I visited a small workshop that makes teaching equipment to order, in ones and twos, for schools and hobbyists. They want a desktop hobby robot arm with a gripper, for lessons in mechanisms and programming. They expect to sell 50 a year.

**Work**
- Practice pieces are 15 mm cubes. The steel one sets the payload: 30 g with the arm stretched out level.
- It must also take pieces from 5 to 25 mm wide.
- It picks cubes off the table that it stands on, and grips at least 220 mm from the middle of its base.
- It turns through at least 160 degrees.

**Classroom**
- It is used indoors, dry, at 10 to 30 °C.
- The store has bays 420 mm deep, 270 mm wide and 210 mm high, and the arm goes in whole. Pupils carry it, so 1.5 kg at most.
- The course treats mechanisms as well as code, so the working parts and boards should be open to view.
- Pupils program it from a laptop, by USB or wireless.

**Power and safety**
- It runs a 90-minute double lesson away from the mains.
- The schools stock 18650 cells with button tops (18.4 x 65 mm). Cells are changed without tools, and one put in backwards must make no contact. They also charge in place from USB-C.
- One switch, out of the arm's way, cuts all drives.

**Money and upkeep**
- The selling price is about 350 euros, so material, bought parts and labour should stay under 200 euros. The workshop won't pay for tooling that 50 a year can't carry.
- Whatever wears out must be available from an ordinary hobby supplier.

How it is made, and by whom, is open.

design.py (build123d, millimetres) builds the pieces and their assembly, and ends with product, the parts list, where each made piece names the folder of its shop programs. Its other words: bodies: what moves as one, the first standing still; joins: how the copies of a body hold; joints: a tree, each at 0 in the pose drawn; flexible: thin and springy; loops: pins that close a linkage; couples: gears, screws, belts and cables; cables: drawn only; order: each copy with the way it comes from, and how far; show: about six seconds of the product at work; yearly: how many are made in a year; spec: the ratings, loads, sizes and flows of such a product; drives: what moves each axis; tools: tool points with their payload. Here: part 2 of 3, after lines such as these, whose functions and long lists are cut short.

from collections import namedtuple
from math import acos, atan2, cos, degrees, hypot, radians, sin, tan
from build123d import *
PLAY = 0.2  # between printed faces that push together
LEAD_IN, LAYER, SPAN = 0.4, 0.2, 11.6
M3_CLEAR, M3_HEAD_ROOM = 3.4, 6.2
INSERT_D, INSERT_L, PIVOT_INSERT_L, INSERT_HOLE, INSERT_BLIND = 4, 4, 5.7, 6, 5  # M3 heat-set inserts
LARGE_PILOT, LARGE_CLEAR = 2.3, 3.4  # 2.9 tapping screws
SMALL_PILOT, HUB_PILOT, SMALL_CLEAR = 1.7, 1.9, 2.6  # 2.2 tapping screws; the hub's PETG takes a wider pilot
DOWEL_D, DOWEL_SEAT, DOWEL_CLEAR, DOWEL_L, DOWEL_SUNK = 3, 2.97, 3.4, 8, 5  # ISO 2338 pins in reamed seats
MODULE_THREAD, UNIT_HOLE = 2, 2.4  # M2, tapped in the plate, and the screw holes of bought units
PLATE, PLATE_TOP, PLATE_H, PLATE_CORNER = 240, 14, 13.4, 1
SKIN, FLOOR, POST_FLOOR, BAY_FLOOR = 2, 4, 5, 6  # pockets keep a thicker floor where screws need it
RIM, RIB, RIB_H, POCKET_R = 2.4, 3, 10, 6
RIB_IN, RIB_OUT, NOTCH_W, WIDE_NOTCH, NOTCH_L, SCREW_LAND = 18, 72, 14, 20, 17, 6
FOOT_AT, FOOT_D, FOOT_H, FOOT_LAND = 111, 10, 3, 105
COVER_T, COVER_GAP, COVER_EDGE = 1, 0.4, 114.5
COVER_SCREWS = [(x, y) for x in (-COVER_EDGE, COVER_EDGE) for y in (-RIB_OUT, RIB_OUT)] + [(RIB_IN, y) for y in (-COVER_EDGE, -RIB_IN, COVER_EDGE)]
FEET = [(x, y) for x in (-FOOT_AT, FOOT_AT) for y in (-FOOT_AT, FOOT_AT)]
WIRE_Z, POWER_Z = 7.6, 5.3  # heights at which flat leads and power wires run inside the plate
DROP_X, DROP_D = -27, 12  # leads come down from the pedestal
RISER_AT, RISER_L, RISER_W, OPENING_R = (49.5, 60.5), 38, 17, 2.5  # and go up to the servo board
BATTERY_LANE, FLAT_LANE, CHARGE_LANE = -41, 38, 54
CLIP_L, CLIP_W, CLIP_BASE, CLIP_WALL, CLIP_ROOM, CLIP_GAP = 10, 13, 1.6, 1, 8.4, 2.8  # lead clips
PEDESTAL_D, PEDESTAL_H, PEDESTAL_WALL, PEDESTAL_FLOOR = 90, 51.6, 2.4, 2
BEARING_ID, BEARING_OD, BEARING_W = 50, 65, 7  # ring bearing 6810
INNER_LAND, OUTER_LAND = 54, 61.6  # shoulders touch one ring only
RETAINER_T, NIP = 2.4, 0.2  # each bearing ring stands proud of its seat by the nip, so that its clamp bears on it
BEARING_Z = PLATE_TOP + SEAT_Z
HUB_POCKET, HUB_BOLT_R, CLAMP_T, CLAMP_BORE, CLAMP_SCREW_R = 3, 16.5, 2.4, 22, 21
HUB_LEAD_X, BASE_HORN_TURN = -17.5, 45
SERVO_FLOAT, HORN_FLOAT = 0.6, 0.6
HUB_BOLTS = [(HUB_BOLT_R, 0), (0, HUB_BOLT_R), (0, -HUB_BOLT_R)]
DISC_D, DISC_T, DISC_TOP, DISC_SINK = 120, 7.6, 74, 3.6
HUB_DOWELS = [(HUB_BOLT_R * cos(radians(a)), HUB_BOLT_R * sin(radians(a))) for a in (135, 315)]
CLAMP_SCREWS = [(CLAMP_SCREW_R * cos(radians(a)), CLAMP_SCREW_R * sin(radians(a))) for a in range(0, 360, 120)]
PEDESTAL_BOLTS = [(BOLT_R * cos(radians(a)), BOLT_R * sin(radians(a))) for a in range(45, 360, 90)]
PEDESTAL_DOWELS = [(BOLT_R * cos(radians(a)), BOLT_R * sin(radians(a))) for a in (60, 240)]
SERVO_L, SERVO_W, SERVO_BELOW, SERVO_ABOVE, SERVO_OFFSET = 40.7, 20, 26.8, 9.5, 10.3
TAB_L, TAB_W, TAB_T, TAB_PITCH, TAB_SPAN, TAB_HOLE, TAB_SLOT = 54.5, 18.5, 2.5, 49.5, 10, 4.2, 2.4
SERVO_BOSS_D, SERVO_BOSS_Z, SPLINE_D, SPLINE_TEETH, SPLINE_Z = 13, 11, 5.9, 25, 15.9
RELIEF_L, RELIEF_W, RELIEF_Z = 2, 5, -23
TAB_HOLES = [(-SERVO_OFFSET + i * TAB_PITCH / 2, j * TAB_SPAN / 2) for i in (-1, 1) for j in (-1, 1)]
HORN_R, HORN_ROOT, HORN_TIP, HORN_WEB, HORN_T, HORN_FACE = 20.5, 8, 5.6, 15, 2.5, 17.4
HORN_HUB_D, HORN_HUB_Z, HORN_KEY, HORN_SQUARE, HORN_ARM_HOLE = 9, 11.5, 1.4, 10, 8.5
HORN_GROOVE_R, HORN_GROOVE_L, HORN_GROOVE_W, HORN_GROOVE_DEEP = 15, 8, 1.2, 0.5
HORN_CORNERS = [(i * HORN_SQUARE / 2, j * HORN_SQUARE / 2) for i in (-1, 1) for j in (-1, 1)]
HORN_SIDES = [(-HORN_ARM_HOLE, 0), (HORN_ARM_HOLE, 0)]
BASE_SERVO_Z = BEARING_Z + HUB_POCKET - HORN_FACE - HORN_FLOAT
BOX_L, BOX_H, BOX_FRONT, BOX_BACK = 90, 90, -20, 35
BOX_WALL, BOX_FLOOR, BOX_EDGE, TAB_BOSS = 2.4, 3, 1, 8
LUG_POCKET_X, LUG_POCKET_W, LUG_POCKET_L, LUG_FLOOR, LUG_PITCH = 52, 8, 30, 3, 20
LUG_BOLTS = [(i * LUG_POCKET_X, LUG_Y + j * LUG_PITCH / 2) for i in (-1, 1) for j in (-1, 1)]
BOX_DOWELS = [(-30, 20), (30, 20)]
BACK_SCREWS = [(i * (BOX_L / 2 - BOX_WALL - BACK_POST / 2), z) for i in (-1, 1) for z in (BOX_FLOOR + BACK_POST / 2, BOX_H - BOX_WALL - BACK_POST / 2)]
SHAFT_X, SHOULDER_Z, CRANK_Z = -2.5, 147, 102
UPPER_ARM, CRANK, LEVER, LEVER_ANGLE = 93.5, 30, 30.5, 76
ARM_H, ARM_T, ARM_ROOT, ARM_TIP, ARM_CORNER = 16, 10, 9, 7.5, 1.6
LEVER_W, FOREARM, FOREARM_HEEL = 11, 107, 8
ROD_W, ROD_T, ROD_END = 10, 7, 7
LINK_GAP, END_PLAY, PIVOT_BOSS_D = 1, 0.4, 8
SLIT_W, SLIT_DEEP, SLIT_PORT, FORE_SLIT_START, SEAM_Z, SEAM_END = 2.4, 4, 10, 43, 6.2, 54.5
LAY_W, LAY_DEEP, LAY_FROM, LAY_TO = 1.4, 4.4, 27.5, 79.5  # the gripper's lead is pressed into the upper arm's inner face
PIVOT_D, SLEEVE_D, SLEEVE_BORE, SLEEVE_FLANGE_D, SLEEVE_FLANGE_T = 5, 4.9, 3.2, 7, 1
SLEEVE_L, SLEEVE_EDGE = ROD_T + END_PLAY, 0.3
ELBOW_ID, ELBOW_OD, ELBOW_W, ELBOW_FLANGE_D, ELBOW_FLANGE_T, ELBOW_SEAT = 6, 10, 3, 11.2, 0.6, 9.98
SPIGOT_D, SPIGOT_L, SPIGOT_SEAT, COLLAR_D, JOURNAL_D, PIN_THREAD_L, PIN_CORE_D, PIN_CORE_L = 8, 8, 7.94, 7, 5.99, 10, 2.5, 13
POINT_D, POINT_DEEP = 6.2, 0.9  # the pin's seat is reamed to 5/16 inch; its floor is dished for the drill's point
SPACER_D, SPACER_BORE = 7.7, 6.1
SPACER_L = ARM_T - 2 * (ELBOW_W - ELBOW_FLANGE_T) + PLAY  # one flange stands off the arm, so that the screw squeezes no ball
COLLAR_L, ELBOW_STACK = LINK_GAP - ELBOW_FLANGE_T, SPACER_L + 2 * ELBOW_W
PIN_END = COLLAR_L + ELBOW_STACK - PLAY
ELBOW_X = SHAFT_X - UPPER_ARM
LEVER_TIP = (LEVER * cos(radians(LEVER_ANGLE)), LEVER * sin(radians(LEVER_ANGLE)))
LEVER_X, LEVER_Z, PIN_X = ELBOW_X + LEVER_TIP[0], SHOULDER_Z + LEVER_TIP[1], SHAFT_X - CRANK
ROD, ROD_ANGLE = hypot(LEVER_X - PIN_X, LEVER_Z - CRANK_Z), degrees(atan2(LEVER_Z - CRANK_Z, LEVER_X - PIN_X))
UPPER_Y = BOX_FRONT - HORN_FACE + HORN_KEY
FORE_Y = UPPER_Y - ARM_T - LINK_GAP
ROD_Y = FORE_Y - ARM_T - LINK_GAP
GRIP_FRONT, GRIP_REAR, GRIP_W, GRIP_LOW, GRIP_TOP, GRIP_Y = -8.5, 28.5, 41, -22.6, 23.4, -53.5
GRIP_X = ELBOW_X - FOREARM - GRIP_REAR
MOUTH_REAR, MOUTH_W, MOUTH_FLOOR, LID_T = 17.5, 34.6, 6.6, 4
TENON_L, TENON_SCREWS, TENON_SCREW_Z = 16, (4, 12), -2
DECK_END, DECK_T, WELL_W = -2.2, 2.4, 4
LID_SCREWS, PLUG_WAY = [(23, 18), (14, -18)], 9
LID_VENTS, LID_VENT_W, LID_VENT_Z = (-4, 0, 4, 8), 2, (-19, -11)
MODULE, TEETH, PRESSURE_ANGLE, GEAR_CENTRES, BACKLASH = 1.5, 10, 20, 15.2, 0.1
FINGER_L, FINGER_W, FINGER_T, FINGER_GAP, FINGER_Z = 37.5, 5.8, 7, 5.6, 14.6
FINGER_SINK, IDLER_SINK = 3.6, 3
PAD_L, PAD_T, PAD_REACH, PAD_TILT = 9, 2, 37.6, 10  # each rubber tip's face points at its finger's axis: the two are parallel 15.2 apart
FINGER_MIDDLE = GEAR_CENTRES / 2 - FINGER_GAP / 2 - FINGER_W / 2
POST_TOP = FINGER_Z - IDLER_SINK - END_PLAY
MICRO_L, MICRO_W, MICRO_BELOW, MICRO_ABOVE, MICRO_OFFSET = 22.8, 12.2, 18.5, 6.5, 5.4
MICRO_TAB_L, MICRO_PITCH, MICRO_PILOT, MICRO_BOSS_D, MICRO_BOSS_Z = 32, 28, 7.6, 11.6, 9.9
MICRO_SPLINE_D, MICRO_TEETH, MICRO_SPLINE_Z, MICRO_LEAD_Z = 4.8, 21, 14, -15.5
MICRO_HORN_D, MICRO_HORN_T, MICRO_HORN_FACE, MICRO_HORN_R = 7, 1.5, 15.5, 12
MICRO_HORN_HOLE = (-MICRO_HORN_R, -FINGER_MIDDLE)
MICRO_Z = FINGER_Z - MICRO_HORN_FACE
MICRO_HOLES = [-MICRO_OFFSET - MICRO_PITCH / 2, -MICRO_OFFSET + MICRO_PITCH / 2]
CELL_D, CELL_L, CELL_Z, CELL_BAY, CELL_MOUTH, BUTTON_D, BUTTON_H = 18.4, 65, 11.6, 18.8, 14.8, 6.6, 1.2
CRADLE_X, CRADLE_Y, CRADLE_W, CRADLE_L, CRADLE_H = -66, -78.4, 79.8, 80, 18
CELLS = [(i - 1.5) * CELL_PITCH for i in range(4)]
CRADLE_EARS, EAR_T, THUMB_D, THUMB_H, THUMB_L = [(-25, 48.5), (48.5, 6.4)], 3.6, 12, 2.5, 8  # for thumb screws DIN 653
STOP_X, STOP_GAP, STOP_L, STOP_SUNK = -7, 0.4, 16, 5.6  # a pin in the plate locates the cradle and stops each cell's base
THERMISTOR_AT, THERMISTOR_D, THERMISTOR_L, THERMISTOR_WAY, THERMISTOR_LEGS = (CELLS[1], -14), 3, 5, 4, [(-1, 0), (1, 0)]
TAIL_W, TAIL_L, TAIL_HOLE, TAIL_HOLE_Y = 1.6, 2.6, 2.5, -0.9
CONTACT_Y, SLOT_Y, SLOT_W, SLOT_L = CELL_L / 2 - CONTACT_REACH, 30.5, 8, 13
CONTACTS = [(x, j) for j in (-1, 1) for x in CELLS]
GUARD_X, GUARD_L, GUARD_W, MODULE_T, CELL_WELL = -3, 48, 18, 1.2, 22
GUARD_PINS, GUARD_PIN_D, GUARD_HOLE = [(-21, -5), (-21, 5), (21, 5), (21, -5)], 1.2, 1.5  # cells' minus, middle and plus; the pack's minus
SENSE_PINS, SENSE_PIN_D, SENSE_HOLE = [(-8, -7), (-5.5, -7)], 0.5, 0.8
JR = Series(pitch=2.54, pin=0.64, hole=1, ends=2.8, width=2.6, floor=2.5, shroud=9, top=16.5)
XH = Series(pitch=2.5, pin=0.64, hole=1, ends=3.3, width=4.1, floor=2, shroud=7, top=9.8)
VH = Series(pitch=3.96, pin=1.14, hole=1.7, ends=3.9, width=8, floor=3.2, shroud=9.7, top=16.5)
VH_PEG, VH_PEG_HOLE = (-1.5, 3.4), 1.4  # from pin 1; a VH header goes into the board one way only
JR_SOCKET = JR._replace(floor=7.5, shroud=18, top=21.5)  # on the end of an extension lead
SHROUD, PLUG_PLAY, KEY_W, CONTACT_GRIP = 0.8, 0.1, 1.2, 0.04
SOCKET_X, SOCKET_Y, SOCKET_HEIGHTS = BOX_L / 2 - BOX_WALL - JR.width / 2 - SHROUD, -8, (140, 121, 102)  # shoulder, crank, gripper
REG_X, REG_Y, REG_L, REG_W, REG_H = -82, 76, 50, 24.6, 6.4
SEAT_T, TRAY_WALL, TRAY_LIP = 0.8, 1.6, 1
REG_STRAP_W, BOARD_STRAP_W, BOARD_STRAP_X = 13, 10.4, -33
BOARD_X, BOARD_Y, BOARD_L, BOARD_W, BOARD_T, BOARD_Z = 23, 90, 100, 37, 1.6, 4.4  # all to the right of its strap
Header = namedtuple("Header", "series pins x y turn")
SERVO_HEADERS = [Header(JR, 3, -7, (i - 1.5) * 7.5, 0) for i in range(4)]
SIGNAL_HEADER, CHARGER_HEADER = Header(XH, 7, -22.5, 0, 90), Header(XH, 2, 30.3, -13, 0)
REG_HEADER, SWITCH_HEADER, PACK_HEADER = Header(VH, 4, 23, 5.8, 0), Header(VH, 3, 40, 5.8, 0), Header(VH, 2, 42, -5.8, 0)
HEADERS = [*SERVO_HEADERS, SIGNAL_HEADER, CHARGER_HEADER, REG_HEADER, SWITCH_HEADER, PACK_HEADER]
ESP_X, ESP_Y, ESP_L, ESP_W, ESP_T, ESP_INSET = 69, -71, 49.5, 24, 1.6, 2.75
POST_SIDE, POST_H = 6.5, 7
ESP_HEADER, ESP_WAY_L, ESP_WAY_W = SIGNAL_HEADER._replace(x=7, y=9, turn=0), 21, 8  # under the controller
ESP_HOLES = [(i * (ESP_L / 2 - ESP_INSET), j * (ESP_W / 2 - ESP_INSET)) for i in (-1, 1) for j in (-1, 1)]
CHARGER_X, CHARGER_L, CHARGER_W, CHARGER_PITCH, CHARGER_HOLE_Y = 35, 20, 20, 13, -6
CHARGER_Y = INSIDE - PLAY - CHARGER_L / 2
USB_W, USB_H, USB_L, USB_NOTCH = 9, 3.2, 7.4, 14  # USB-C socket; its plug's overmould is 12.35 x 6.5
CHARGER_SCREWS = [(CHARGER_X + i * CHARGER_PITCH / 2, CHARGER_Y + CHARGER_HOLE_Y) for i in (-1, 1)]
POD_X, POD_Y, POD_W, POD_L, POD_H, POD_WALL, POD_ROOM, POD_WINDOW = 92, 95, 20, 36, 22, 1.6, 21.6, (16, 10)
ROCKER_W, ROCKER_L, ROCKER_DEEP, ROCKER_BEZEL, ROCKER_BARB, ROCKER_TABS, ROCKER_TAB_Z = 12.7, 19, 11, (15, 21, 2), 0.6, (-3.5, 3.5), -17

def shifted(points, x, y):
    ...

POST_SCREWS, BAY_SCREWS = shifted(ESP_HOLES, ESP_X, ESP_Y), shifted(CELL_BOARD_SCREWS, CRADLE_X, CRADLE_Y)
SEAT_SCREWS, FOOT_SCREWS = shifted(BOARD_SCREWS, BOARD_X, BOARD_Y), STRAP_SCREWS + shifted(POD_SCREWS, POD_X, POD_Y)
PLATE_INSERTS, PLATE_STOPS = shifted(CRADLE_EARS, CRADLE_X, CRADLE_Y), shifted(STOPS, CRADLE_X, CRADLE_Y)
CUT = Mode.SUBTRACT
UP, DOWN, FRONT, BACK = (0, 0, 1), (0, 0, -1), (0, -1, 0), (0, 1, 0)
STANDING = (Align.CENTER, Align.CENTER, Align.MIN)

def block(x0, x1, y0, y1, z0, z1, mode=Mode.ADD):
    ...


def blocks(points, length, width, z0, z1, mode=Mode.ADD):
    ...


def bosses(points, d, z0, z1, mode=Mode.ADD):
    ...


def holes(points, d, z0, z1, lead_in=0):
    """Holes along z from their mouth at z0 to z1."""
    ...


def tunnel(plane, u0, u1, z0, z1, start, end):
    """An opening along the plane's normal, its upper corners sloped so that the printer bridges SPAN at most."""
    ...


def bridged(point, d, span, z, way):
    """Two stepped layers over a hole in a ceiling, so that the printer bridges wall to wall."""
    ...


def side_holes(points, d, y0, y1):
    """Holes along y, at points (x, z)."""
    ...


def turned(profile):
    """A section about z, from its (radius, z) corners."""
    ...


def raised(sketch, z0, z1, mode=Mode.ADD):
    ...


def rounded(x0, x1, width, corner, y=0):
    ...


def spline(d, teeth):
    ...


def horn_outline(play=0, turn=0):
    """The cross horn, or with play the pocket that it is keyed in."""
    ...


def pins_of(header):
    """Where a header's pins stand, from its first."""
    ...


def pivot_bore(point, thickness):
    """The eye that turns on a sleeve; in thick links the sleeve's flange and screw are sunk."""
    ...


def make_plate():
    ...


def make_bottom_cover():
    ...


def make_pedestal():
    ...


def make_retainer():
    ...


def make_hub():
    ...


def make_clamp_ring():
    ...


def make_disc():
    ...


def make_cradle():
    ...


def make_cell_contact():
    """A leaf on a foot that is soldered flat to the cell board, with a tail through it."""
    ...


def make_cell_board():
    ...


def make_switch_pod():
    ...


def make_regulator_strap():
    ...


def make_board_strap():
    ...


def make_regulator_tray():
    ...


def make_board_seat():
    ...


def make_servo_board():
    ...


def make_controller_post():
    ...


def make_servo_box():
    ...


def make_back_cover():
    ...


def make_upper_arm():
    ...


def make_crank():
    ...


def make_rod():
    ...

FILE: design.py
def make_forearm():
    floor, end = ARM_H / 2 - SLIT_DEEP, -FOREARM - TENON_L
    with BuildPart() as arm:
        with BuildSketch() as outline:
            with Locations((FOREARM_HEEL, 0)):
                Rectangle(TENON_L + FOREARM + FOREARM_HEEL, ARM_H, align=(Align.MAX, Align.CENTER))
            fillet(outline.vertices().group_by(Axis.X)[-1].sort_by(Axis.Y)[0], 2 * ARM_CORNER)
            with Locations((LEVER_TIP[0] / 2, LEVER_TIP[1] / 2)):
                SlotCenterToCenter(LEVER, LEVER_W, rotation=LEVER_ANGLE)
        extrude(amount=ARM_T)
        chamfer(arm.faces().sort_by(Axis.X)[0].edges(), 2 * LEAD_IN)
        holes([(-FOREARM - x, TENON_SCREW_Z) for x in TENON_SCREWS], LARGE_PILOT, 0, TAB_BOSS)
        holes([(0, 0)], SPIGOT_SEAT, 0, SPIGOT_L, lead_in=LEAD_IN)
        holes([(0, 0)], SLEEVE_BORE, 0, ARM_T)
        with Locations((0, 0, SPIGOT_L)):
            Cone(POINT_D / 2, SLEEVE_BORE / 2, POINT_DEEP, align=STANDING, mode=CUT)
        pivot_bore(LEVER_TIP, ARM_T)
        # Slit for the gripper's lead, with a port to the inner face that the lead is laid into from above
        block(end, -FORE_SLIT_START, floor, ARM_H / 2, (ARM_T - SLIT_W) / 2, (ARM_T + SLIT_W) / 2, CUT)
        block(-FORE_SLIT_START - SLIT_PORT, -FORE_SLIT_START, floor, floor + SLIT_W, 0, ARM_T / 2, CUT)
        block(-FORE_SLIT_START - LAY_W, -FORE_SLIT_START, floor, ARM_H / 2, 0, ARM_T / 2, CUT)
    return arm.part


def make_elbow_pin():
    spigot, collar, journal = SPIGOT_D / 2, COLLAR_D / 2, JOURNAL_D / 2
    with BuildPart() as pin:
        revolve(turned([(0, -SPIGOT_L), (spigot, -SPIGOT_L), (spigot, 0), (collar, 0), (collar, COLLAR_L), (journal, COLLAR_L),
                        (journal, PIN_END - SLEEVE_EDGE), (journal - SLEEVE_EDGE, PIN_END), (0, PIN_END)]), Axis.Z)
        holes([(0, 0)], PIN_CORE_D, PIN_END, PIN_END - PIN_CORE_L)
        holes([(0, 0)], 3, PIN_END, PIN_END - PIN_THREAD_L)
    return pin.part


def make_elbow_spacer():
    with BuildPart() as spacer:
        Cylinder(SPACER_D / 2, SPACER_L, align=STANDING)
        holes([(0, 0)], SPACER_BORE, 0, SPACER_L)
    return spacer.part


def make_pivot_sleeve():
    bore, journal, flange = SLEEVE_BORE / 2, SLEEVE_D / 2, SLEEVE_FLANGE_D / 2
    with BuildPart() as sleeve:
        revolve(turned([(bore, -SLEEVE_FLANGE_T), (flange, -SLEEVE_FLANGE_T), (flange, 0), (journal, 0),
                        (journal, SLEEVE_L - SLEEVE_EDGE), (journal - SLEEVE_EDGE, SLEEVE_L), (bore, SLEEVE_L)]), Axis.Z)
    return sleeve.part


# ---- Gripper

MORTISE_Y = FORE_Y - GRIP_Y
TENON_SEAT = MORTISE_Y + 2.5
TENON_HOLES = [(GRIP_REAR - x, TENON_SCREW_Z) for x in TENON_SCREWS]


def make_gripper_housing():
    far, shaft, half = GRIP_W / 2, GEAR_CENTRES / 2, MICRO_W / 2 + PLAY
    body_end, tab_end = shaft - MICRO_OFFSET - MICRO_L / 2, shaft - MICRO_OFFSET - MICRO_TAB_L / 2
    floor, roof, tab = MICRO_Z - MICRO_BELOW - PLAY, MICRO_Z + MICRO_ABOVE + 2 * PLAY, MICRO_Z + TAB_T
    slit, lintel = MORTISE_Y - ARM_T / 2, MICRO_Z + MICRO_SPLINE_Z + 0.5
    with BuildPart() as housing:
        block(GRIP_FRONT, GRIP_REAR, -far, far, GRIP_LOW, GRIP_TOP)
        chamfer(housing.faces().sort_by(Axis.Y)[0].edges() + housing.edges().filter_by(Axis.Y), LEAD_IN)
        block(GRIP_FRONT, MOUTH_REAR, -MOUTH_W / 2, MOUTH_W / 2, MOUTH_FLOOR, GRIP_TOP, CUT)
        # The servo slides in from the far side, under a deck that carries the idler's post
        block(-half, half + 2, -MOUTH_W / 2, DECK_END, roof, roof + DECK_T)
        bosses([(0, -shaft)], PIVOT_BOSS_D, roof, POST_TOP)
        bosses([(0, shaft + MICRO_HOLES[0])], 5, roof, POST_TOP - 0.8)
        holes([(0, -shaft)], INSERT_D, POST_TOP, POST_TOP - INSERT_L - PLAY)
        tunnel(Plane.XZ, -half, half, floor, roof, -far, -body_end)
        tunnel(Plane.XZ, -half, half + WELL_W, floor, lintel, -far, -DECK_END)
        tunnel(Plane.XZ, -half, half, floor, tab, -body_end, PLAY - tab_end)
        holes([(0, shaft + MICRO_HOLES[0])], SMALL_PILOT, tab, tab + MICRO_PILOT)
        bridged((0, shaft + MICRO_HOLES[0]), SMALL_PILOT, SPAN, tab, 1)
        holes([(0, shaft + MICRO_HOLES[0])], 4.8, GRIP_LOW, floor, lead_in=LEAD_IN)
        # Mortise for the forearm, and the lead's way up to its slit
        block(GRIP_REAR - TENON_L - PLAY, GRIP_REAR, MORTISE_Y - ARM_T - 2 * PLAY, MORTISE_Y, -ARM_H / 2 - PLAY, ARM_H / 2 + PLAY, CUT)
        side_holes(TENON_HOLES, LARGE_CLEAR, MORTISE_Y, far)
        side_holes(TENON_HOLES, M3_HEAD_ROOM, TENON_SEAT, far)
        block(half, GRIP_REAR - TENON_L, slit - PLUG_WAY / 2, slit + PLUG_WAY / 2, 0, MOUTH_FLOOR, CUT)
        side_holes(LID_SCREWS, SMALL_PILOT, far, far - 7)
    return housing.part


def make_gripper_lid():
    with BuildPart() as lid:
        block(GRIP_FRONT, GRIP_REAR, 0, LID_T, GRIP_LOW, GRIP_TOP)
        chamfer(lid.edges().filter_by(Axis.Y), LEAD_IN)
        side_holes(LID_SCREWS, SMALL_CLEAR, 0, LID_T)
        blocks([(x, LID_T / 2) for x in LID_VENTS], LID_VENT_W, LID_T, *LID_VENT_Z, CUT)
    return lid.part


def make_lid_ledge():
    """Carries the servo's short tab; glued to the lid, which is cut from clear sheet."""
    shaft = GEAR_CENTRES / 2 - GRIP_W / 2
    with BuildPart() as ledge:
        block(-MICRO_W / 2, MICRO_W / 2, shaft - MICRO_OFFSET + MICRO_L / 2, 0, MICRO_Z - MICRO_PILOT - 1.2, MICRO_Z)
        holes([(0, shaft + MICRO_HOLES[1])], SMALL_PILOT, MICRO_Z, MICRO_Z - MICRO_PILOT)
    return ledge.part


def finger_outline(side):
    """An involute gear and the finger on it; side is 1 where the other finger lies toward +y."""
    pitch = MODULE * TEETH / 2
    base, tip, root = pitch * cos(radians(PRESSURE_ANGLE)), pitch + MODULE, pitch - 1.25 * MODULE

    def involute(r):
        return degrees(tan(acos(base / r)) - acos(base / r))

    def flank(r, way, middle):
        half = 90 / TEETH - degrees(BACKLASH / 2 / pitch) + involute(pitch) - involute(max(r, base))
        return Vector(r, 0).rotate(Axis.Z, middle + way * half)

    radii, step = [base + (tip - base) * (k / 4) ** 2 for k in range(5)], 360 / TEETH
    with BuildSketch() as outline:
        with BuildLine():
            for middle in [side * 90 + step / 4 + k * step for k in range(TEETH)]:
                for way in (-1, 1):
                    Line(flank(root, way, middle), flank(base, way, middle))
                    Spline(*[flank(r, way, middle) for r in radii])
                RadiusArc(flank(tip, -1, middle), flank(tip, 1, middle), -tip)
                RadiusArc(flank(root, 1, middle), flank(root, -1, middle + step), -root)
        make_face()
        with Locations((-FINGER_L / 2, side * FINGER_MIDDLE)):
            RectangleRounded(FINGER_L, FINGER_W, 0.6)
        with Locations(Rot(0, 0, -side * PAD_TILT) * Pos(PAD_L - PAD_REACH, 0)):
            Rectangle(2 * PAD_L, 2 * PAD_T, align=(Align.MAX, Align.CENTER), mode=CUT)  # seat for the pad
    return outline.sketch


def make_driven_finger():
    with BuildPart() as finger:
        raised(finger_outline(-1), 0, FINGER_T)
        with Locations((0, 0, FINGER_T)):
            CounterBoreHole(2.7 / 2, 5.4 / 2, FINGER_SINK)
        holes([MICRO_HORN_HOLE], SMALL_PILOT, 0, FINGER_T - 1.2)
    return finger.part


def make_idler_finger():
    with BuildPart() as finger:
        raised(finger_outline(1), 0, FINGER_T)
        bosses([(0, 0)], PIVOT_BOSS_D + 1, -IDLER_SINK, 0)
        holes([(0, 0)], SLEEVE_FLANGE_D + 2 * PLAY, FINGER_T, FINGER_T - IDLER_SINK)
        holes([(0, 0)], PIVOT_D, FINGER_T - IDLER_SINK, -IDLER_SINK)
        bridged((0, 0), PIVOT_D, PIVOT_D + 0.4, FINGER_T - IDLER_SINK, -1)
    return finger.part


def make_finger_pad():
    with BuildPart() as pad:
        Box(PAD_L, FINGER_T, PAD_T, align=STANDING)
    return pad.part



def make_servo_case():
    near, far = SERVO_L / 2 - SERVO_OFFSET, -SERVO_L / 2 - SERVO_OFFSET
    with BuildPart() as case:
        raised(rounded(far, near, SERVO_W, 1), -SERVO_BELOW, SERVO_ABOVE)
        chamfer(case.faces().sort_by(Axis.Z)[-1].edges(), 0.6)
        raised(rounded(-SERVO_OFFSET - TAB_L / 2, -SERVO_OFFSET + TAB_L / 2, TAB_W, 1.5), 0, TAB_T)
        holes(TAB_HOLES, TAB_HOLE, 0, TAB_T)
        blocks([(-SERVO_OFFSET + i * TAB_L / 2, j * TAB_SPAN / 2) for i in (-1, 1) for j in (-1, 1)], TAB_L - TAB_PITCH, TAB_SLOT, 0, TAB_T, CUT)
        raised(rounded(-18, 0, 11, 4), SERVO_ABOVE, SERVO_ABOVE + 0.8)
        bosses([(0, 0)], SERVO_BOSS_D, SERVO_ABOVE, SERVO_BOSS_Z)
        blocks([(near, 0)], 2 * RELIEF_L, RELIEF_W, RELIEF_Z - 2, RELIEF_Z + 2)
        holes([(0, 0)], 6.06, SERVO_BOSS_Z, 0)
    return case.part


def output(journal, d, teeth, boss, top, thread):
    with BuildPart() as shaft:
        bosses([(0, 0)], journal, 0, boss + 0.3)
        raised(spline(d, teeth), boss, top)
        holes([(0, 0)], thread, top, top - 8)
    return shaft.part


def make_servo_output():
    return output(6, SPLINE_D, SPLINE_TEETH, SERVO_BOSS_Z, SPLINE_Z, 3)


def make_horn():
    with BuildPart() as horn:
        raised(horn_outline(), HORN_FACE - HORN_T, HORN_FACE)
        bosses([(0, 0)], HORN_HUB_D, HORN_HUB_Z, HORN_FACE)
        raised(spline(SPLINE_D, SPLINE_TEETH), HORN_HUB_Z, SPLINE_Z, CUT)
        holes([(0, 0)], 3.2, HORN_FACE, SPLINE_Z)
        holes(HORN_CORNERS + HORN_SIDES, UNIT_HOLE, HORN_FACE, HORN_FACE - HORN_T)
        with BuildSketch(Plane.XY.offset(HORN_FACE)):
            with PolarLocations(HORN_GROOVE_R, 4):
                SlotOverall(HORN_GROOVE_L, HORN_GROOVE_W)
        extrude(amount=-HORN_GROOVE_DEEP, mode=CUT)
    return horn.part


def make_micro_case():
    with BuildPart() as case:
        raised(rounded(-MICRO_OFFSET - MICRO_L / 2, -MICRO_OFFSET + MICRO_L / 2, MICRO_W, 0.6), -MICRO_BELOW, MICRO_ABOVE)
        raised(rounded(-MICRO_OFFSET - MICRO_TAB_L / 2, -MICRO_OFFSET + MICRO_TAB_L / 2, MICRO_W - 0.8, 0.6), 0, TAB_T)
        bosses([(0, 0)], MICRO_BOSS_D, MICRO_ABOVE, MICRO_BOSS_Z)
        bosses([(-6.2, 0)], 5.4, MICRO_ABOVE, MICRO_BOSS_Z)
        holes([(x, 0) for x in MICRO_HOLES], UNIT_HOLE, 0, TAB_T)
        holes([(0, 0)], 5.06, MICRO_BOSS_Z, 0)
    return case.part


def make_micro_output():
    return output(5, MICRO_SPLINE_D, MICRO_TEETH, MICRO_BOSS_Z, MICRO_SPLINE_Z, 2.5)


def make_micro_horn():
    """Drawn along its shaft, with the arm across the servo."""
    arm = (MICRO_HORN_HOLE[1], -MICRO_HORN_HOLE[0])
    with BuildPart() as horn:
        with BuildSketch(Plane.XY.offset(MICRO_HORN_FACE)):
            SlotCenterPoint((arm[0] / 2, arm[1] / 2), arm, 4.6)
        extrude(amount=-MICRO_HORN_T)
        bosses([(0, 0)], MICRO_HORN_D, MICRO_BOSS_Z + 0.5, MICRO_HORN_FACE)
        raised(spline(MICRO_SPLINE_D, MICRO_TEETH), MICRO_BOSS_Z, MICRO_SPLINE_Z, CUT)
        holes([(0, 0)], 2.7, MICRO_HORN_FACE, MICRO_SPLINE_Z)
        holes([arm], UNIT_HOLE, MICRO_HORN_FACE, MICRO_SPLINE_Z)
    return horn.part


def make_inner_ring():
    bore, land = BEARING_ID / 2, INNER_LAND / 2 + 0.3
    with BuildPart() as ring:
        revolve(turned([(bore, 0.3), (bore + 0.3, 0), (land, 0), (land, BEARING_W), (bore + 0.3, BEARING_W), (bore, BEARING_W - 0.3)]), Axis.Z)
    return ring.part


def make_outer_ring():
    seal, land, rim = INNER_LAND / 2 + 0.33, OUTER_LAND / 2 - 0.5, BEARING_OD / 2
    with BuildPart() as ring:
        revolve(turned([(seal, 0.4), (land, 0.4), (land, 0), (rim - 0.3, 0), (rim, 0.3), (rim, BEARING_W - 0.3), (rim - 0.3, BEARING_W),
                        (land, BEARING_W), (land, BEARING_W - 0.4), (seal, BEARING_W - 0.4)]), Axis.Z)
    return ring.part


def make_elbow_inner_ring():
    with BuildPart() as ring:
        bosses([(0, 0)], COLLAR_D + 0.1, 0, ELBOW_W)
        holes([(0, 0)], ELBOW_ID, 0, ELBOW_W)
    return ring.part


def make_elbow_outer_ring():
    """With its two shields; the flange's outer face lies on z = 0."""
    shield, land, rim, flange = COLLAR_D / 2 + 0.08, ELBOW_OD / 2 - 0.6, ELBOW_OD / 2, ELBOW_FLANGE_D / 2
    with BuildPart() as ring:
        revolve(turned([(shield, 0.2), (land, 0.2), (land, 0), (flange, 0), (flange, ELBOW_FLANGE_T), (rim, ELBOW_FLANGE_T), (rim, ELBOW_W),
                        (land, ELBOW_W), (land, ELBOW_W - 0.2), (shield, ELBOW_W - 0.2)]), Axis.Z)
    return ring.part


def make_cell():
    with BuildPart() as cell:
        bosses([(0, 0)], CELL_D, 0, CELL_L - BUTTON_H)
        chamfer(cell.edges().filter_by(GeomType.CIRCLE), 0.4)
        bosses([(0, 0)], BUTTON_D, 0, CELL_L)
    return cell.part


def make_regulator():
    with BuildPart() as module:
        Box(REG_L, REG_W, REG_H, align=STANDING)
        fillet(module.edges().filter_by(Axis.X), 0.8)
    return module.part


def make_controller():
    with BuildPart() as module:
        raised(rounded(-ESP_L / 2, ESP_L / 2, ESP_W, 2), 0, ESP_T)
        holes(ESP_HOLES, UNIT_HOLE, 0, ESP_T)
        holes(pins_of(ESP_HEADER), XH.hole, 0, ESP_T)
        blocks([(-ESP_L / 2 + 10.5, 0)], 20, 13.2, ESP_T, ESP_T + 0.8)  # radio module
        blocks([(-ESP_L / 2 + 13, 0)], 14, 12.4, ESP_T, ESP_T + 2.4)  # its shield
        blocks([(ESP_L / 2 - 1.2, 0)], USB_L, USB_W, ESP_T, ESP_T + USB_H)
        fillet(module.edges().filter_by(Axis.X).group_by(Axis.Z)[-1], 1.2)
        blocks([(ESP_L / 2, 0)], USB_L, USB_W - 1.6, ESP_T + 0.5, ESP_T + USB_H - 0.7, CUT)
        blocks([(9, 0)], 5, 5, ESP_T, ESP_T + 0.9)  # USB bridge
        blocks([(1, 4), (1, -4)], 3, 4.5, ESP_T, ESP_T + 1)  # regulator and reset transistors
        blocks([(15.5, 6.5), (15.5, -6.5)], 4, 3, ESP_T, ESP_T + 1.4)  # boot and reset buttons
    return module.part


def make_protection_board():
    with BuildPart() as module:
        raised(rounded(-GUARD_L / 2, GUARD_L / 2, GUARD_W, 1), 0, MODULE_T)
        bosses(GUARD_PINS, GUARD_PIN_D, -TAIL_L, 0)
        bosses(SENSE_PINS, SENSE_PIN_D, -TAIL_L, 0)
        blocks([(x, y) for x in (3, 10) for y in (-4, 4)], 5, 6, MODULE_T, MODULE_T + 1.6)  # MOSFETs
        blocks([(-6, 0)], 4, 3, MODULE_T, MODULE_T + 1.2)
    return module.part


def make_charger():
    with BuildPart() as module:
        raised(rounded(-CHARGER_W / 2, CHARGER_W / 2, CHARGER_L, 1), -MODULE_T, 0)
        holes([(i * CHARGER_PITCH / 2, CHARGER_HOLE_Y) for i in (-1, 1)], UNIT_HOLE, 0, -MODULE_T)
        mouth = PLATE / 2 - CHARGER_Y
        block(-USB_W / 2, USB_W / 2, mouth - USB_L, mouth, -MODULE_T - USB_H, -MODULE_T)
        block(-USB_W / 2 + 0.4, USB_W / 2 - 0.4, mouth - 6, mouth, -MODULE_T - USB_H + 0.4, -MODULE_T - 0.4, CUT)
        blocks([(-2.5, 0), (2.5, 0)], 4, 4, -MODULE_T - 2, -MODULE_T)  # coil and chip
    return module.part


def make_switch():
    """The panel's face lies on z = 0; a barbed arm at each end snaps in under it."""
    end, arm = ROCKER_L / 2, ROCKER_BARB
    with BuildPart() as switch:
        blocks([(0, 0)], ROCKER_W, ROCKER_L, -ROCKER_DEEP, 0)
        blocks([(0, j * (end - 1.5 * arm)) for j in (-1, 1)], ROCKER_W, 3 * arm, 1.5 - ROCKER_DEEP, 0, CUT)
        with BuildSketch(Plane.YZ):
            Polygon((end - arm, 1 - ROCKER_DEEP), (end, 1 - ROCKER_DEEP), (end, -6), (end + arm, -POD_WALL), (end, -POD_WALL), (end, -PLAY), (end - arm, -PLAY), align=None)
            mirror(about=Plane.YZ)
        extrude(amount=ROCKER_W / 4, both=True)
        blocks([(0, 0)], *ROCKER_BEZEL[:2], 0, ROCKER_BEZEL[2])
        with BuildSketch(Plane.YZ):
            Polygon((-7.5, 0), (7.5, 0), (7.5, 2.6), (0, 3), (-7.5, 5.1), align=None)  # rocker
        extrude(amount=5, both=True)
        blocks([(0, y) for y in ROCKER_TABS], 4.8, 0.8, ROCKER_TAB_Z, -ROCKER_DEEP)
    return switch.part


def make_lead_clip():
    """The leads run along x, and are pushed in past its lip from the side."""
    side, roof = CLIP_ROOM / 2, CLIP_BASE + CLIP_GAP
    with BuildPart() as clip:
        blocks([(0, 0)], CLIP_L, CLIP_W, 0, CLIP_BASE)
        blocks([(0, 0)], CLIP_L / 2, CLIP_ROOM + 2 * CLIP_WALL, 0, roof + CLIP_WALL)
        blocks([(0, 0)], CLIP_L, CLIP_ROOM, CLIP_BASE, roof, CUT)
        block(-CLIP_L / 2, CLIP_L / 2, side, side + CLIP_WALL, CLIP_BASE, CLIP_BASE + 1, CUT)
    return clip.part


def make_thermistor():
    with BuildPart() as bead:
        bosses([(0, 0)], THERMISTOR_D, -THERMISTOR_L, 0)
        fillet(bead.edges().filter_by(GeomType.CIRCLE), 0.8)
        bosses(THERMISTOR_LEGS, SENSE_PIN_D, -THERMISTOR_L / 2, CELL_D / 2 - CELL_Z - BAY_FLOOR - TAIL_L)
    return bead.part


def pin_header(series, pins, tail=TAIL_L):
    length, row = (pins - 1) * series.pitch + series.ends, pins_of(Header(series, pins, 0, 0, 0))
    with BuildPart() as shroud:
        blocks([(0, 0)], length + 2 * SHROUD, series.width + 2 * SHROUD, 0, series.shroud)
        blocks([(0, 0)], length + 2 * PLUG_PLAY, series.width + 2 * PLUG_PLAY, series.floor, series.shroud, CUT)
        blocks([(0, series.width / 2)], KEY_W + 2 * PLUG_PLAY, 2 * SHROUD, series.floor, series.shroud, CUT)
        blocks(row, series.pin, series.pin, -tail, series.shroud - 1)
        if series == VH:
            bosses(shifted([VH_PEG], *row[0]), VH_PEG_HOLE - PLAY, -tail, 0)
    return shroud.part


def plug(series, pins):
    """Its nose lies on z = 0."""
    length, row = (pins - 1) * series.pitch + series.ends, pins_of(Header(series, pins, 0, 0, 0))
    with BuildPart() as housing:
        blocks([(0, 0)], length, series.width, 0, series.top - series.floor)
        blocks([(0, series.width / 2)], KEY_W, SHROUD, 0, series.top - series.floor)  # key
        blocks(row, series.pin, series.pin - CONTACT_GRIP, 0, series.top - series.floor - 2, CUT)
    return housing.part


# ---- Standard parts

def screw(d, length, head_d, head_h, drive, point=0):
    """A round-headed screw; drive is its hexagon's width, or 0 for a cross recess."""
    tip = [(0, -length), (0.1 * d, -length), (d / 2, point - length)] if point else [(0, -length), (0.38 * d, -length), (d / 2, 0.12 * d - length)]
    with BuildPart() as bolt:
        revolve(turned([*tip, (d / 2, 0), (head_d / 2, 0), (head_d / 2, head_h), (0, head_h)]), Axis.Z)
        fillet(bolt.edges().group_by(Axis.Z)[-1].filter_by(GeomType.CIRCLE), 0.3 if head_h == d else 0.22 * head_d)
        with BuildSketch(Plane.XY.offset(head_h)):
            if drive:
                RegularPolygon(drive / 2, 6, major_radius=False)
            else:
                Rectangle(0.5 * head_d, 0.12 * head_d)
                Rectangle(0.12 * head_d, 0.5 * head_d)
        extrude(amount=-0.55 * head_h, mode=CUT)
    return bolt.part


def large_tapping(length):
    return screw(2.9, length, 5.5, 2.4, 0, point=2.3)


def small_tapping(length):
    return screw(2.2, length, 4.2, 1.8, 0, point=1.76)


def button_m3(length):
    return screw(3, length, 5.7, 1.65, 2)


def make_retainer_screw():
    with BuildPart() as bolt:
        revolve(turned([(0, -8), (1.2, -8), (1.5, -7.7), (1.5, -1.86), (3.36, 0), (0, 0)]), Axis.Z)
        with BuildSketch():
            RegularPolygon(1, 6, major_radius=False)
        extrude(amount=-1.1, mode=CUT)
    return bolt.part


def make_elbow_screw():
    with BuildPart() as bolt:
        add(button_m3(8))
        bosses([(0, 0)], 6.9, 0, 0.6)  # flange
    return bolt.part


def make_thumb_screw():
    with BuildPart() as bolt:
        with BuildSketch():
            add(spline(THUMB_D, 30))  # knurl
        extrude(amount=THUMB_H)
        blocks([(0, 0)], THUMB_D, 0.8, THUMB_H - 1, THUMB_H, CUT)
        revolve(turned([(0, 0), (1.5, 0), (1.5, 0.3 - THUMB_L), (1.2, -THUMB_L), (0, -THUMB_L)]), Axis.Z)
    return bolt.part

def heat_set_insert(length):
    with BuildPart() as insert:
        bosses([(0, 0)], INSERT_D, -length, 0)
        holes([(0, 0)], 3, 0, -length)
    return insert.part


def dowel_pin(length):
    with BuildPart() as pin:
        bosses([(0, 0)], DOWEL_D, 0, length)
        chamfer(pin.edges().filter_by(GeomType.CIRCLE), 0.3)
    return pin.part


def make_foot():
    with BuildPart() as foot:
        revolve(turned([(0, 0), (FOOT_D / 2, 0), (0.42 * FOOT_D, -FOOT_H), (0, -FOOT_H)]), Axis.Z)
    return foot.part


# ---- Places

def at(x, y, z, way=UP):
    """A place whose z points along way."""
    return Location((x, y, z), {UP: (0, 0, 0), DOWN: (180, 0, 0), FRONT: (90, 0, 0), BACK: (-90, 0, 0)}[way])


def on_board(header):
    return at(BOARD_X + header.x, BOARD_Y + header.y, BOARD_TOP) * Rot(0, 0, header.turn)


def in_header(header):
    return on_board(header) * at(0, 0, header.series.floor)


def on_finger(side):
    """Where a pad lies; side is 1 on the idler finger."""
    axis = ON_GRIPPER * at(0, -side * GEAR_CENTRES / 2, FINGER_Z + FINGER_T / 2)
    return axis * Rot(0, 0, -side * PAD_TILT) * at(PAD_L / 2 - PAD_REACH, -side * PAD_T, 0, BACK if side > 0 else FRONT)


BOARD_TOP = PLATE_TOP + BOARD_Z + BOARD_T
ON_CRADLE, ON_CELL_BOARD = at(CRADLE_X, CRADLE_Y, PLATE_TOP), at(CRADLE_X, CRADLE_Y, PLATE_TOP - BAY_FLOOR)
ON_GRIPPER, ON_ELBOW = at(GRIP_X, GRIP_Y, SHOULDER_Z), at(ELBOW_X, FORE_Y, SHOULDER_Z, BACK)
UNDER_CONTROLLER = at(ESP_X + ESP_HEADER.x, ESP_Y + ESP_HEADER.y, PLATE_TOP + POST_H, DOWN)
SOCKETS = [at(SOCKET_X, SOCKET_Y, z, BACK) * Rot(0, 0, 90) for z in SOCKET_HEIGHTS]
BASE_SERVO = at(0, 0, BASE_SERVO_Z) * Rot(0, 0, 180)
SHOULDER_SERVO, CRANK_SERVO = at(SHAFT_X, BOX_FRONT, SHOULDER_Z, FRONT), at(SHAFT_X, BOX_FRONT, CRANK_Z, FRONT)
MICRO_SERVO = ON_GRIPPER * at(0, GEAR_CENTRES / 2, MICRO_Z) * Rot(0, 0, 90)
SERVOS, BASE_OUTPUT = [BASE_SERVO, SHOULDER_SERVO, CRANK_SERVO], BASE_SERVO * Rot(0, 0, BASE_HORN_TURN)
HORNS = [BASE_OUTPUT * at(0, 0, HORN_FLOAT), SHOULDER_SERVO, CRANK_SERVO]
ELBOW_BEARINGS = [ON_ELBOW * at(0, 0, COLLAR_L), ON_ELBOW * at(0, 0, COLLAR_L + ELBOW_STACK, DOWN)]
# Under each sleeve's flange: lever, crank pin, idler finger
PIVOTS = [at(LEVER_X, ROD_Y + LINK_GAP + ROD_T, LEVER_Z, FRONT), at(PIN_X, ROD_Y, CRANK_Z, FRONT), ON_GRIPPER * at(0, -GEAR_CENTRES / 2, POST_TOP + SLEEVE_L, DOWN)]

if __name__ == "__main__":
    plate, bottom_cover, pedestal, retainer = make_plate(), make_bottom_cover(), make_pedestal(), make_retainer()
    hub, clamp_ring, disc = make_hub(), make_clamp_ring(), make_disc()
    cradle, cell, cell_contact, cell_board, thermistor = make_cradle(), make_cell(), make_cell_contact(), make_cell_board(), make_thermistor()
    regulator_tray, regulator, regulator_strap = make_regulator_tray(), make_regulator(), make_regulator_strap()
    board_seat, servo_board, board_strap = make_board_seat(), make_servo_board(), make_board_strap()
    servo_header, servo_plug, servo_socket = pin_header(JR, 3), plug(JR, 3), pin_header(JR_SOCKET, 3, tail=0)
    signal_header, charger_header, regulator_header, switch_header, pack_header = [pin_header(h.series, h.pins) for h in HEADERS[4:]]
    signal_plug, charger_plug, regulator_plug, switch_plug, pack_plug = [plug(h.series, h.pins) for h in HEADERS[4:]]
    controller_post, controller, protection_board, charger = make_controller_post(), make_controller(), make_protection_board(), make_charger()
    switch_pod, switch, lead_clip, foot = make_switch_pod(), make_switch(), make_lead_clip(), make_foot()
    dowel, stop_pin, thumb_screw, finger_pad = dowel_pin(DOWEL_L), dowel_pin(STOP_L), make_thumb_screw(), make_finger_pad()
    elbow_pin, elbow_spacer, elbow_screw = make_elbow_pin(), make_elbow_spacer(), make_elbow_screw()
    elbow_inner_ring, elbow_outer_ring = make_elbow_inner_ring(), make_elbow_outer_ring()
    insert, pivot_insert, pivot_bolt = heat_set_insert(INSERT_L), heat_set_insert(PIVOT_INSERT_L), button_m3(14)
    servo_box, back_cover, upper_arm, crank, rod, forearm = make_servo_box(), make_back_cover(), make_upper_arm(), make_crank(), make_rod(), make_forearm()
    gripper_housing, gripper_lid, lid_ledge = make_gripper_housing(), make_gripper_lid(), make_lid_ledge()
    driven_finger, idler_finger = make_driven_finger(), make_idler_finger()
    servo_case, servo_output, horn, pivot_sleeve = make_servo_case(), make_servo_output(), make_horn(), make_pivot_sleeve()
    micro_case, micro_output, micro_horn = make_micro_case(), make_micro_output(), make_micro_horn()
    inner_ring, outer_ring, retainer_screw = make_inner_ring(), make_outer_ring(), make_retainer_screw()
    short_bolt, idler_bolt, centre_screw, finger_screw = button_m3(8), button_m3(12), screw(3, 8, 5.5, 3, 2.5), screw(2.5, 10, 5, 2.1, 0)
    large_screw, small_screw, medium_screw, post_screw = large_tapping(9.5), small_tapping(6.5), small_tapping(9.5), small_tapping(13)
    module_screw = screw(MODULE_THREAD, 5, 4, 1.6, 0)
    under_skin, under_floor = PLATE_TOP - SKIN, PLATE_TOP - FLOOR

    assembly = Compound(children=[
        at(0, 0, PLATE_TOP) * plate,  # Plate-1
        at(0, 0, PLATE_TOP - RIB_H - COVER_T) * bottom_cover,  # Bottom cover-1
        *[at(x, y, FOOT_H) * foot for x, y in FEET],  # Foot
        at(0, 0, PLATE_TOP) * pedestal,  # Pedestal-1
        at(0, 0, BEARING_Z) * outer_ring,  # Bearing outer ring-1
        at(0, 0, BEARING_Z) * inner_ring,  # Bearing inner ring-1
        at(0, 0, BEARING_Z + BEARING_W) * retainer,  # Retainer-1
        at(0, 0, BEARING_Z) * hub,  # Hub-1
        at(0, 0, BEARING_Z - CLAMP_T) * clamp_ring,  # Clamp ring-1
        at(0, 0, DISC_TOP) * disc,  # Disc-1
        at(0, 0, DISC_TOP) * servo_box,  # Servo box-1
        at(0, BOX_BACK, DISC_TOP) * back_cover,  # Back cover-1
        *[place * servo_case for place in (BASE_SERVO, CRANK_SERVO)],  # Servo case
        *[place * servo_output for place in (BASE_OUTPUT, CRANK_SERVO)],  # Servo output
        SHOULDER_SERVO * servo_case,  # Shoulder servo case-1
        SHOULDER_SERVO * servo_output,  # Shoulder servo output-1
        *[place * horn for place in HORNS],  # Horn
        at(SHAFT_X, UPPER_Y, SHOULDER_Z, FRONT) * upper_arm,  # Upper arm-1
        at(SHAFT_X, UPPER_Y, CRANK_Z, FRONT) * crank,  # Crank-1
        at(PIN_X, ROD_Y, CRANK_Z, FRONT) * Rot(0, 0, ROD_ANGLE) * rod,  # Rod-1
        at(ELBOW_X, FORE_Y, SHOULDER_Z, FRONT) * forearm,  # Forearm-1
        ON_ELBOW * elbow_pin,  # Elbow pin-1
        *[place * elbow_outer_ring for place in ELBOW_BEARINGS],  # Elbow outer ring
        *[place * elbow_inner_ring for place in ELBOW_BEARINGS],  # Elbow inner ring
        ON_ELBOW * at(0, 0, COLLAR_L + ELBOW_W) * elbow_spacer,  # Elbow spacer-1
        ON_ELBOW * at(0, 0, COLLAR_L + ELBOW_STACK) * elbow_screw,  # Elbow screw-1
        *[place * pivot_sleeve for place in PIVOTS],  # Pivot sleeve
        ON_GRIPPER * gripper_housing,  # Gripper housing-1
        ON_GRIPPER * at(0, GRIP_W / 2, 0) * gripper_lid,  # Gripper lid-1
        ON_GRIPPER * at(0, GRIP_W / 2, 0) * lid_ledge,  # Lid ledge-1
        MICRO_SERVO * micro_case,  # Micro servo case-1
        MICRO_SERVO * micro_output,  # Micro servo output-1
        MICRO_SERVO * micro_horn,  # Micro horn-1
        ON_GRIPPER * at(0, GEAR_CENTRES / 2, FINGER_Z) * driven_finger,  # Driven finger-1
        ON_GRIPPER * at(0, -GEAR_CENTRES / 2, FINGER_Z) * idler_finger,  # Idler finger-1
        *[on_finger(side) * finger_pad for side in (-1, 1)],  # Finger pad
        ON_CRADLE * cradle,  # Cradle-1
        *[ON_CRADLE * at(x, -CELL_L / 2, CELL_Z, BACK) * cell for x in CELLS],  # Cell
        ON_CELL_BOARD * at(0, 0, -BOARD_T) * cell_board,  # Cell board-1
        *[ON_CELL_BOARD * at(x, j * CONTACT_Y, 0) * Rot(0, 0, 180 * (j < 0)) * cell_contact for x, j in CONTACTS],  # Cell contact
        ON_CRADLE * at(*THERMISTOR_AT, CELL_Z - CELL_D / 2) * thermistor,  # Thermistor-1
        ON_CELL_BOARD * at(GUARD_X, 0, 0) * protection_board,  # Protection board-1
        at(CHARGER_X, CHARGER_Y, under_floor) * charger,  # Charger-1
        at(POD_X, POD_Y, PLATE_TOP) * switch_pod,  # Switch pod-1
        at(POD_X, POD_Y, PLATE_TOP + POD_H) * switch,  # Switch-1
        at(0, 0, under_skin, DOWN) * lead_clip,  # Lead clip-1
        at(0, 0, DISC_TOP + BOX_FLOOR) * lead_clip,  # Lead clip-2
        at(REG_X, REG_Y, PLATE_TOP) * regulator_tray,  # Regulator tray-1
        at(REG_X, REG_Y, PLATE_TOP + SEAT_T) * regulator,  # Regulator-1
        at(REG_X, REG_Y, PLATE_TOP) * regulator_strap,  # Regulator strap-1
        at(BOARD_X, BOARD_Y, PLATE_TOP) * board_seat,  # Board seat-1
        at(BOARD_X, BOARD_Y, PLATE_TOP + BOARD_Z) * servo_board,  # Servo board-1
        at(BOARD_X + BOARD_STRAP_X, BOARD_Y, PLATE_TOP) * board_strap,  # Board strap-1
        *[on_board(header) * servo_header for header in SERVO_HEADERS],  # Servo header
        *[place * servo_socket for place in SOCKETS],  # Servo socket
        *[in_header(header) * servo_plug for header in SERVO_HEADERS],  # Servo plug
        *[place * at(0, 0, JR_SOCKET.floor) * servo_plug for place in SOCKETS],  # Servo plug
        *[place * signal_header for place in (on_board(SIGNAL_HEADER), UNDER_CONTROLLER)],  # Signal header
        *[place * signal_plug for place in (in_header(SIGNAL_HEADER), UNDER_CONTROLLER * at(0, 0, XH.floor))],  # Signal plug
        on_board(CHARGER_HEADER) * charger_header,  # Charger header-1
        in_header(CHARGER_HEADER) * charger_plug,  # Charger plug-1
        on_board(REG_HEADER) * regulator_header,  # Regulator header-1
        in_header(REG_HEADER) * regulator_plug,  # Regulator plug-1
        on_board(SWITCH_HEADER) * switch_header,  # Switch header-1
        in_header(SWITCH_HEADER) * switch_plug,  # Switch plug-1
        on_board(PACK_HEADER) * pack_header,  # Pack header-1
        in_header(PACK_HEADER) * pack_plug,  # Pack plug-1
        *[at(x, y, PLATE_TOP) * controller_post for x, y in POST_SCREWS],  # Controller post
        at(ESP_X, ESP_Y, PLATE_TOP + POST_H) * controller,  # Controller-1
        *[at(x, y, PLATE_TOP + DOWEL_SUNK, DOWN) * dowel for x, y in PEDESTAL_DOWELS],  # Dowel
        *[at(x, y, DISC_TOP - DOWEL_SUNK) * dowel for x, y in BOX_DOWELS],  # Dowel
        *[at(x, y, DISC_TOP - DISC_T - DOWEL_SUNK) * dowel for x, y in HUB_DOWELS],  # Dowel
        *[at(x, y, PLATE_TOP - STOP_SUNK) * stop_pin for x, y in PLATE_STOPS],  # Stop pin
        *[at(x, y, PLATE_TOP, DOWN) * insert for x, y in PEDESTAL_BOLTS],  # Insert
        *[at(x, y, BEARING_Z + BEARING_W - NIP) * insert for x, y in PEDESTAL_BOLTS],  # Insert
        *[at(x, y, DISC_TOP - DISC_T) * insert for x, y in HUB_BOLTS],  # Insert
        *[at(x, y, DISC_TOP) * insert for x, y in LUG_BOLTS],  # Insert
        PIVOTS[2] * at(0, 0, SLEEVE_L, DOWN) * insert,  # Insert-16
        *[at(x, y, PLATE_TOP) * insert for x, y in PLATE_INSERTS],  # Insert
        *[place * at(0, 0, SLEEVE_L, DOWN) * pivot_insert for place in PIVOTS[:2]],  # Pivot insert
        *[at(x, y, under_floor, DOWN) * short_bolt for x, y in PEDESTAL_BOLTS],  # Short bolt
        *[at(x, y, DISC_TOP + LUG_FLOOR) * short_bolt for x, y in LUG_BOLTS],  # Short bolt
        *[at(x, y, DISC_TOP - DISC_SINK) * short_bolt for x, y in HUB_BOLTS],  # Short bolt
        *[place * at(0, 0, -SLEEVE_FLANGE_T, DOWN) * pivot_bolt for place in PIVOTS[:2]],  # Pivot bolt
        PIVOTS[2] * at(0, 0, -SLEEVE_FLANGE_T, DOWN) * idler_bolt,  # Idler bolt-1
        *[at(x, y, PLATE_TOP + PEDESTAL_H) * retainer_screw for x, y in PEDESTAL_BOLTS],  # Retainer screw
        *[place * at(0, 0, HORN_FACE) * centre_screw for place in HORNS[1:]],  # Centre screw
        *[at(x, y, PLATE_TOP + EAR_T) * thumb_screw for x, y in PLATE_INSERTS],  # Thumb screw
        MICRO_SERVO * at(0, 0, MICRO_HORN_FACE + FINGER_T - FINGER_SINK) * finger_screw,  # Finger screw-1
        *[place * at(x, y, HORN_FACE - HORN_T, DOWN) * medium_screw for place in HORNS[:2] for x, y in HORN_CORNERS],  # Medium screw
        *[CRANK_SERVO * at(x, y, HORN_FACE - HORN_T, DOWN) * medium_screw for x, y in HORN_SIDES],  # Medium screw
        *[ON_GRIPPER * at(x, GRIP_W / 2 + LID_T, z, BACK) * medium_screw for x, z in LID_SCREWS],  # Medium screw
        MICRO_SERVO * at(MICRO_HOLES[0], 0, 0, DOWN) * medium_screw,  # Medium screw-13
        MICRO_SERVO * at(MICRO_HOLES[1], 0, TAB_T) * medium_screw,  # Medium screw-14
        *[at(x, y, BEARING_Z - CLAMP_T, DOWN) * medium_screw for x, y in CLAMP_SCREWS],  # Medium screw
        *[place * at(x, y, TAB_T) * large_screw for place in SERVOS for x, y in TAB_HOLES],  # Large screw
        *[at(x, BOX_BACK, DISC_TOP + z, BACK) * large_screw for x, z in BACK_SCREWS],  # Large screw
        *[ON_GRIPPER * at(x, TENON_SEAT, z, BACK) * large_screw for x, z in TENON_HOLES],  # Large screw
        *[at(x, y, under_skin, DOWN) * large_screw for x, y in FOOT_SCREWS],  # Large screw
        ON_GRIPPER * at(0, GEAR_CENTRES / 2, FINGER_Z) * at(*MICRO_HORN_HOLE, -MICRO_HORN_T, DOWN) * small_screw,  # Small screw-1
        *[at(x, y, PLATE_TOP - RIB_H - COVER_T, DOWN) * small_screw for x, y in COVER_SCREWS],  # Small screw
        *[at(x, y, PLATE_TOP - BAY_FLOOR - BOARD_T, DOWN) * small_screw for x, y in BAY_SCREWS],  # Small screw
        *[at(x, y, under_floor - MODULE_T, DOWN) * module_screw for x, y in CHARGER_SCREWS],  # Module screw
        *[at(x, y, PLATE_TOP + POST_H + ESP_T) * post_screw for x, y in POST_SCREWS],  # Post screw
        *[at(x, y, BOARD_TOP) * post_screw for x, y in SEAT_SCREWS],  # Post screw
    ])


# ---- The product

def copies(name, first, last=None):
    return [f"{name}-{n}" for n in range(first, (last or first) + 1)]


def put(names, way, travel):
    return {"put": [names] if isinstance(names, str) else names, "from": list(way), "travel": travel}


def printed(folder, finish, material="PLA"):
    return {"folder": folder, "material": material, "finish": finish}


def unit(name, finish, material, grams, **more):
    return {"bought": name, "finish": finish, "material": material, "grams": grams, **more}


def thread(male, d, pitch, z0, z1):
    return [{"male": male, "d": d, "pitch": pitch, "from": [0, 0, z0], "to": [0, 0, z1]}]


def hinge(name, on, moves, point, axis, travel=None, **more):
    return {"name": name, "type": "hinge", "on": on, "moves": moves, "at": list(point), "axis": list(axis), **({"range": travel} if travel else {}), **more}


BLACK, CREAM, IVORY, CLEAR = "#303133 plastic", "#cfcdb8 plastic", "#d8d7d0 plastic", "clear plastic"
BLUE, GREY, WHITE = "#2450a0 plastic", "#aab1bc plastic", "white plastic"
STANDARD_SERVO = "hobby servo MG996R, 4.8 to 6 V, 1.08 N m and 2.5 A stalled"
STRONG_SERVO = "digital hobby servo DS3218 in the standard case, 4.8 to 6.8 V, 2 N m and 2.5 A stalled"
MICRO_SERVO_NAME = "micro servo MG90S with a 500 mm lead, 4.8 to 6 V, 0.22 N m and 0.65 A stalled"
RING_BEARING, ELBOW_BEARING = "ball bearing 6810-2RS 50x65x7", "flanged ball bearing MF106ZZ 6x10x3"
INSERT_HOSTS = ["Pedestal-1"] * 8 + ["Hub-1"] * 3 + ["Disc-1"] * 4 + ["Gripper housing-1"] + ["Plate-1"] * 2
BOARD_HEADERS = [*copies("Servo header", 1, 4), "Signal header-1", "Charger header-1", "Regulator header-1", "Switch header-1", "Pack header-1"]
BOARD_PLUGS = [name.replace("header", "plug") for name in BOARD_HEADERS]

# ---- Wiring
RIBBON = 1.3
PACK_WIRE, POWER_WIRE, FINE_WIRE = 2.2, 1.8, 1  # 16, 18 and 24 AWG
FLAT_PITCH, POWER_PITCH = 1.6, 2.4
FLAT_LANES = [FLAT_LANE - 5.5 + n * FLAT_PITCH for n in range(5)]
POWER_LANES = [RISER_AT[1] + (n - 2.5) * POWER_PITCH for n in range(6)]
LOW_ARCH, FLAT_ARCH, HIGH_ARCH = BOARD_TOP + XH.top + 5, BOARD_TOP + JR.top + 7, BOARD_TOP + VH.top + 10
PLATE_CLIP_Z, BOX_CLIP_Z = PLATE_TOP - SKIN - CLIP_BASE - CLIP_GAP / 2, DISC_TOP + BOX_FLOOR + CLIP_BASE + CLIP_GAP / 2
BASE_BOW, SHOULDER_BOW, ELBOW_BOW = 26, 30, 28  # slack for each joint's whole range


def on(body, *points):
    return [(body, Vector(point)) for point in points]


def cable(d, finish, corners):
    """A lead laid through corners, each of them rounded to four diameters where there is room."""
    through = []
    for n, (body, point) in enumerate(corners):
        before, after = point - corners[max(n - 1, 0)][1], corners[min(n + 1, len(corners) - 1)][1] - point
        if not before.length or not after.length:
            through.append((body, point, (before + after).normalized()))
            continue
        room = [run.length * (0.95 if last else 0.49) for run, last in ((before, n == 1), (after, n == len(corners) - 2))]
        back = min(4 * d * tan(radians(before.get_angle(after)) / 2), *room)
        through += [(body, point - before.normalized() * back, before.normalized()), (body, point + after.normalized() * back, after.normalized())]
    return {"d": d, "finish": finish, "through": [[body, list(point), list(way)] for body, point, way in through]}


def up_to(header, pin, start, arch):
    """Straight up from start, over the servo board and down into the header's plug, at one pin or, with None, in its middle."""
    x, y = shifted([(header.x, header.y) if pin is None else pins_of(header)[pin]], BOARD_X, BOARD_Y)[0]
    return on("base", start, (*start[:2], arch), (x, y, arch), (x, y, BOARD_TOP + header.series.top))


def pin_x(header, pin):
    return BOARD_X + pins_of(header)[pin][0]


def to_header(n):
    """From the pedestal's floor, through the plate's clip and down into plug n; the leads run side by side."""
    side, lane, header = 3 - 2 * n, FLAT_LANES[n], SERVO_HEADERS[n]
    rise, *over = up_to(header, None, (lane, POWER_LANES[1], WIRE_Z), FLAT_ARCH)
    return [*on("base", (DROP_X, side, PLATE_CLIP_Z), (RIB_IN, side, PLATE_CLIP_Z), (lane, side, WIRE_Z)), rise, over[0],
            *on("base", (lane, BOARD_Y + header.y, FLAT_ARCH)), *over[1:]]


def to_socket(n, y):
    """Into the plug in socket n of the box, from a bow at y."""
    return on("turret", (SOCKET_X, y, SOCKET_HEIGHTS[n - 1]), (SOCKET_X, SOCKET_Y + JR_SOCKET.top, SOCKET_HEIGHTS[n - 1]))
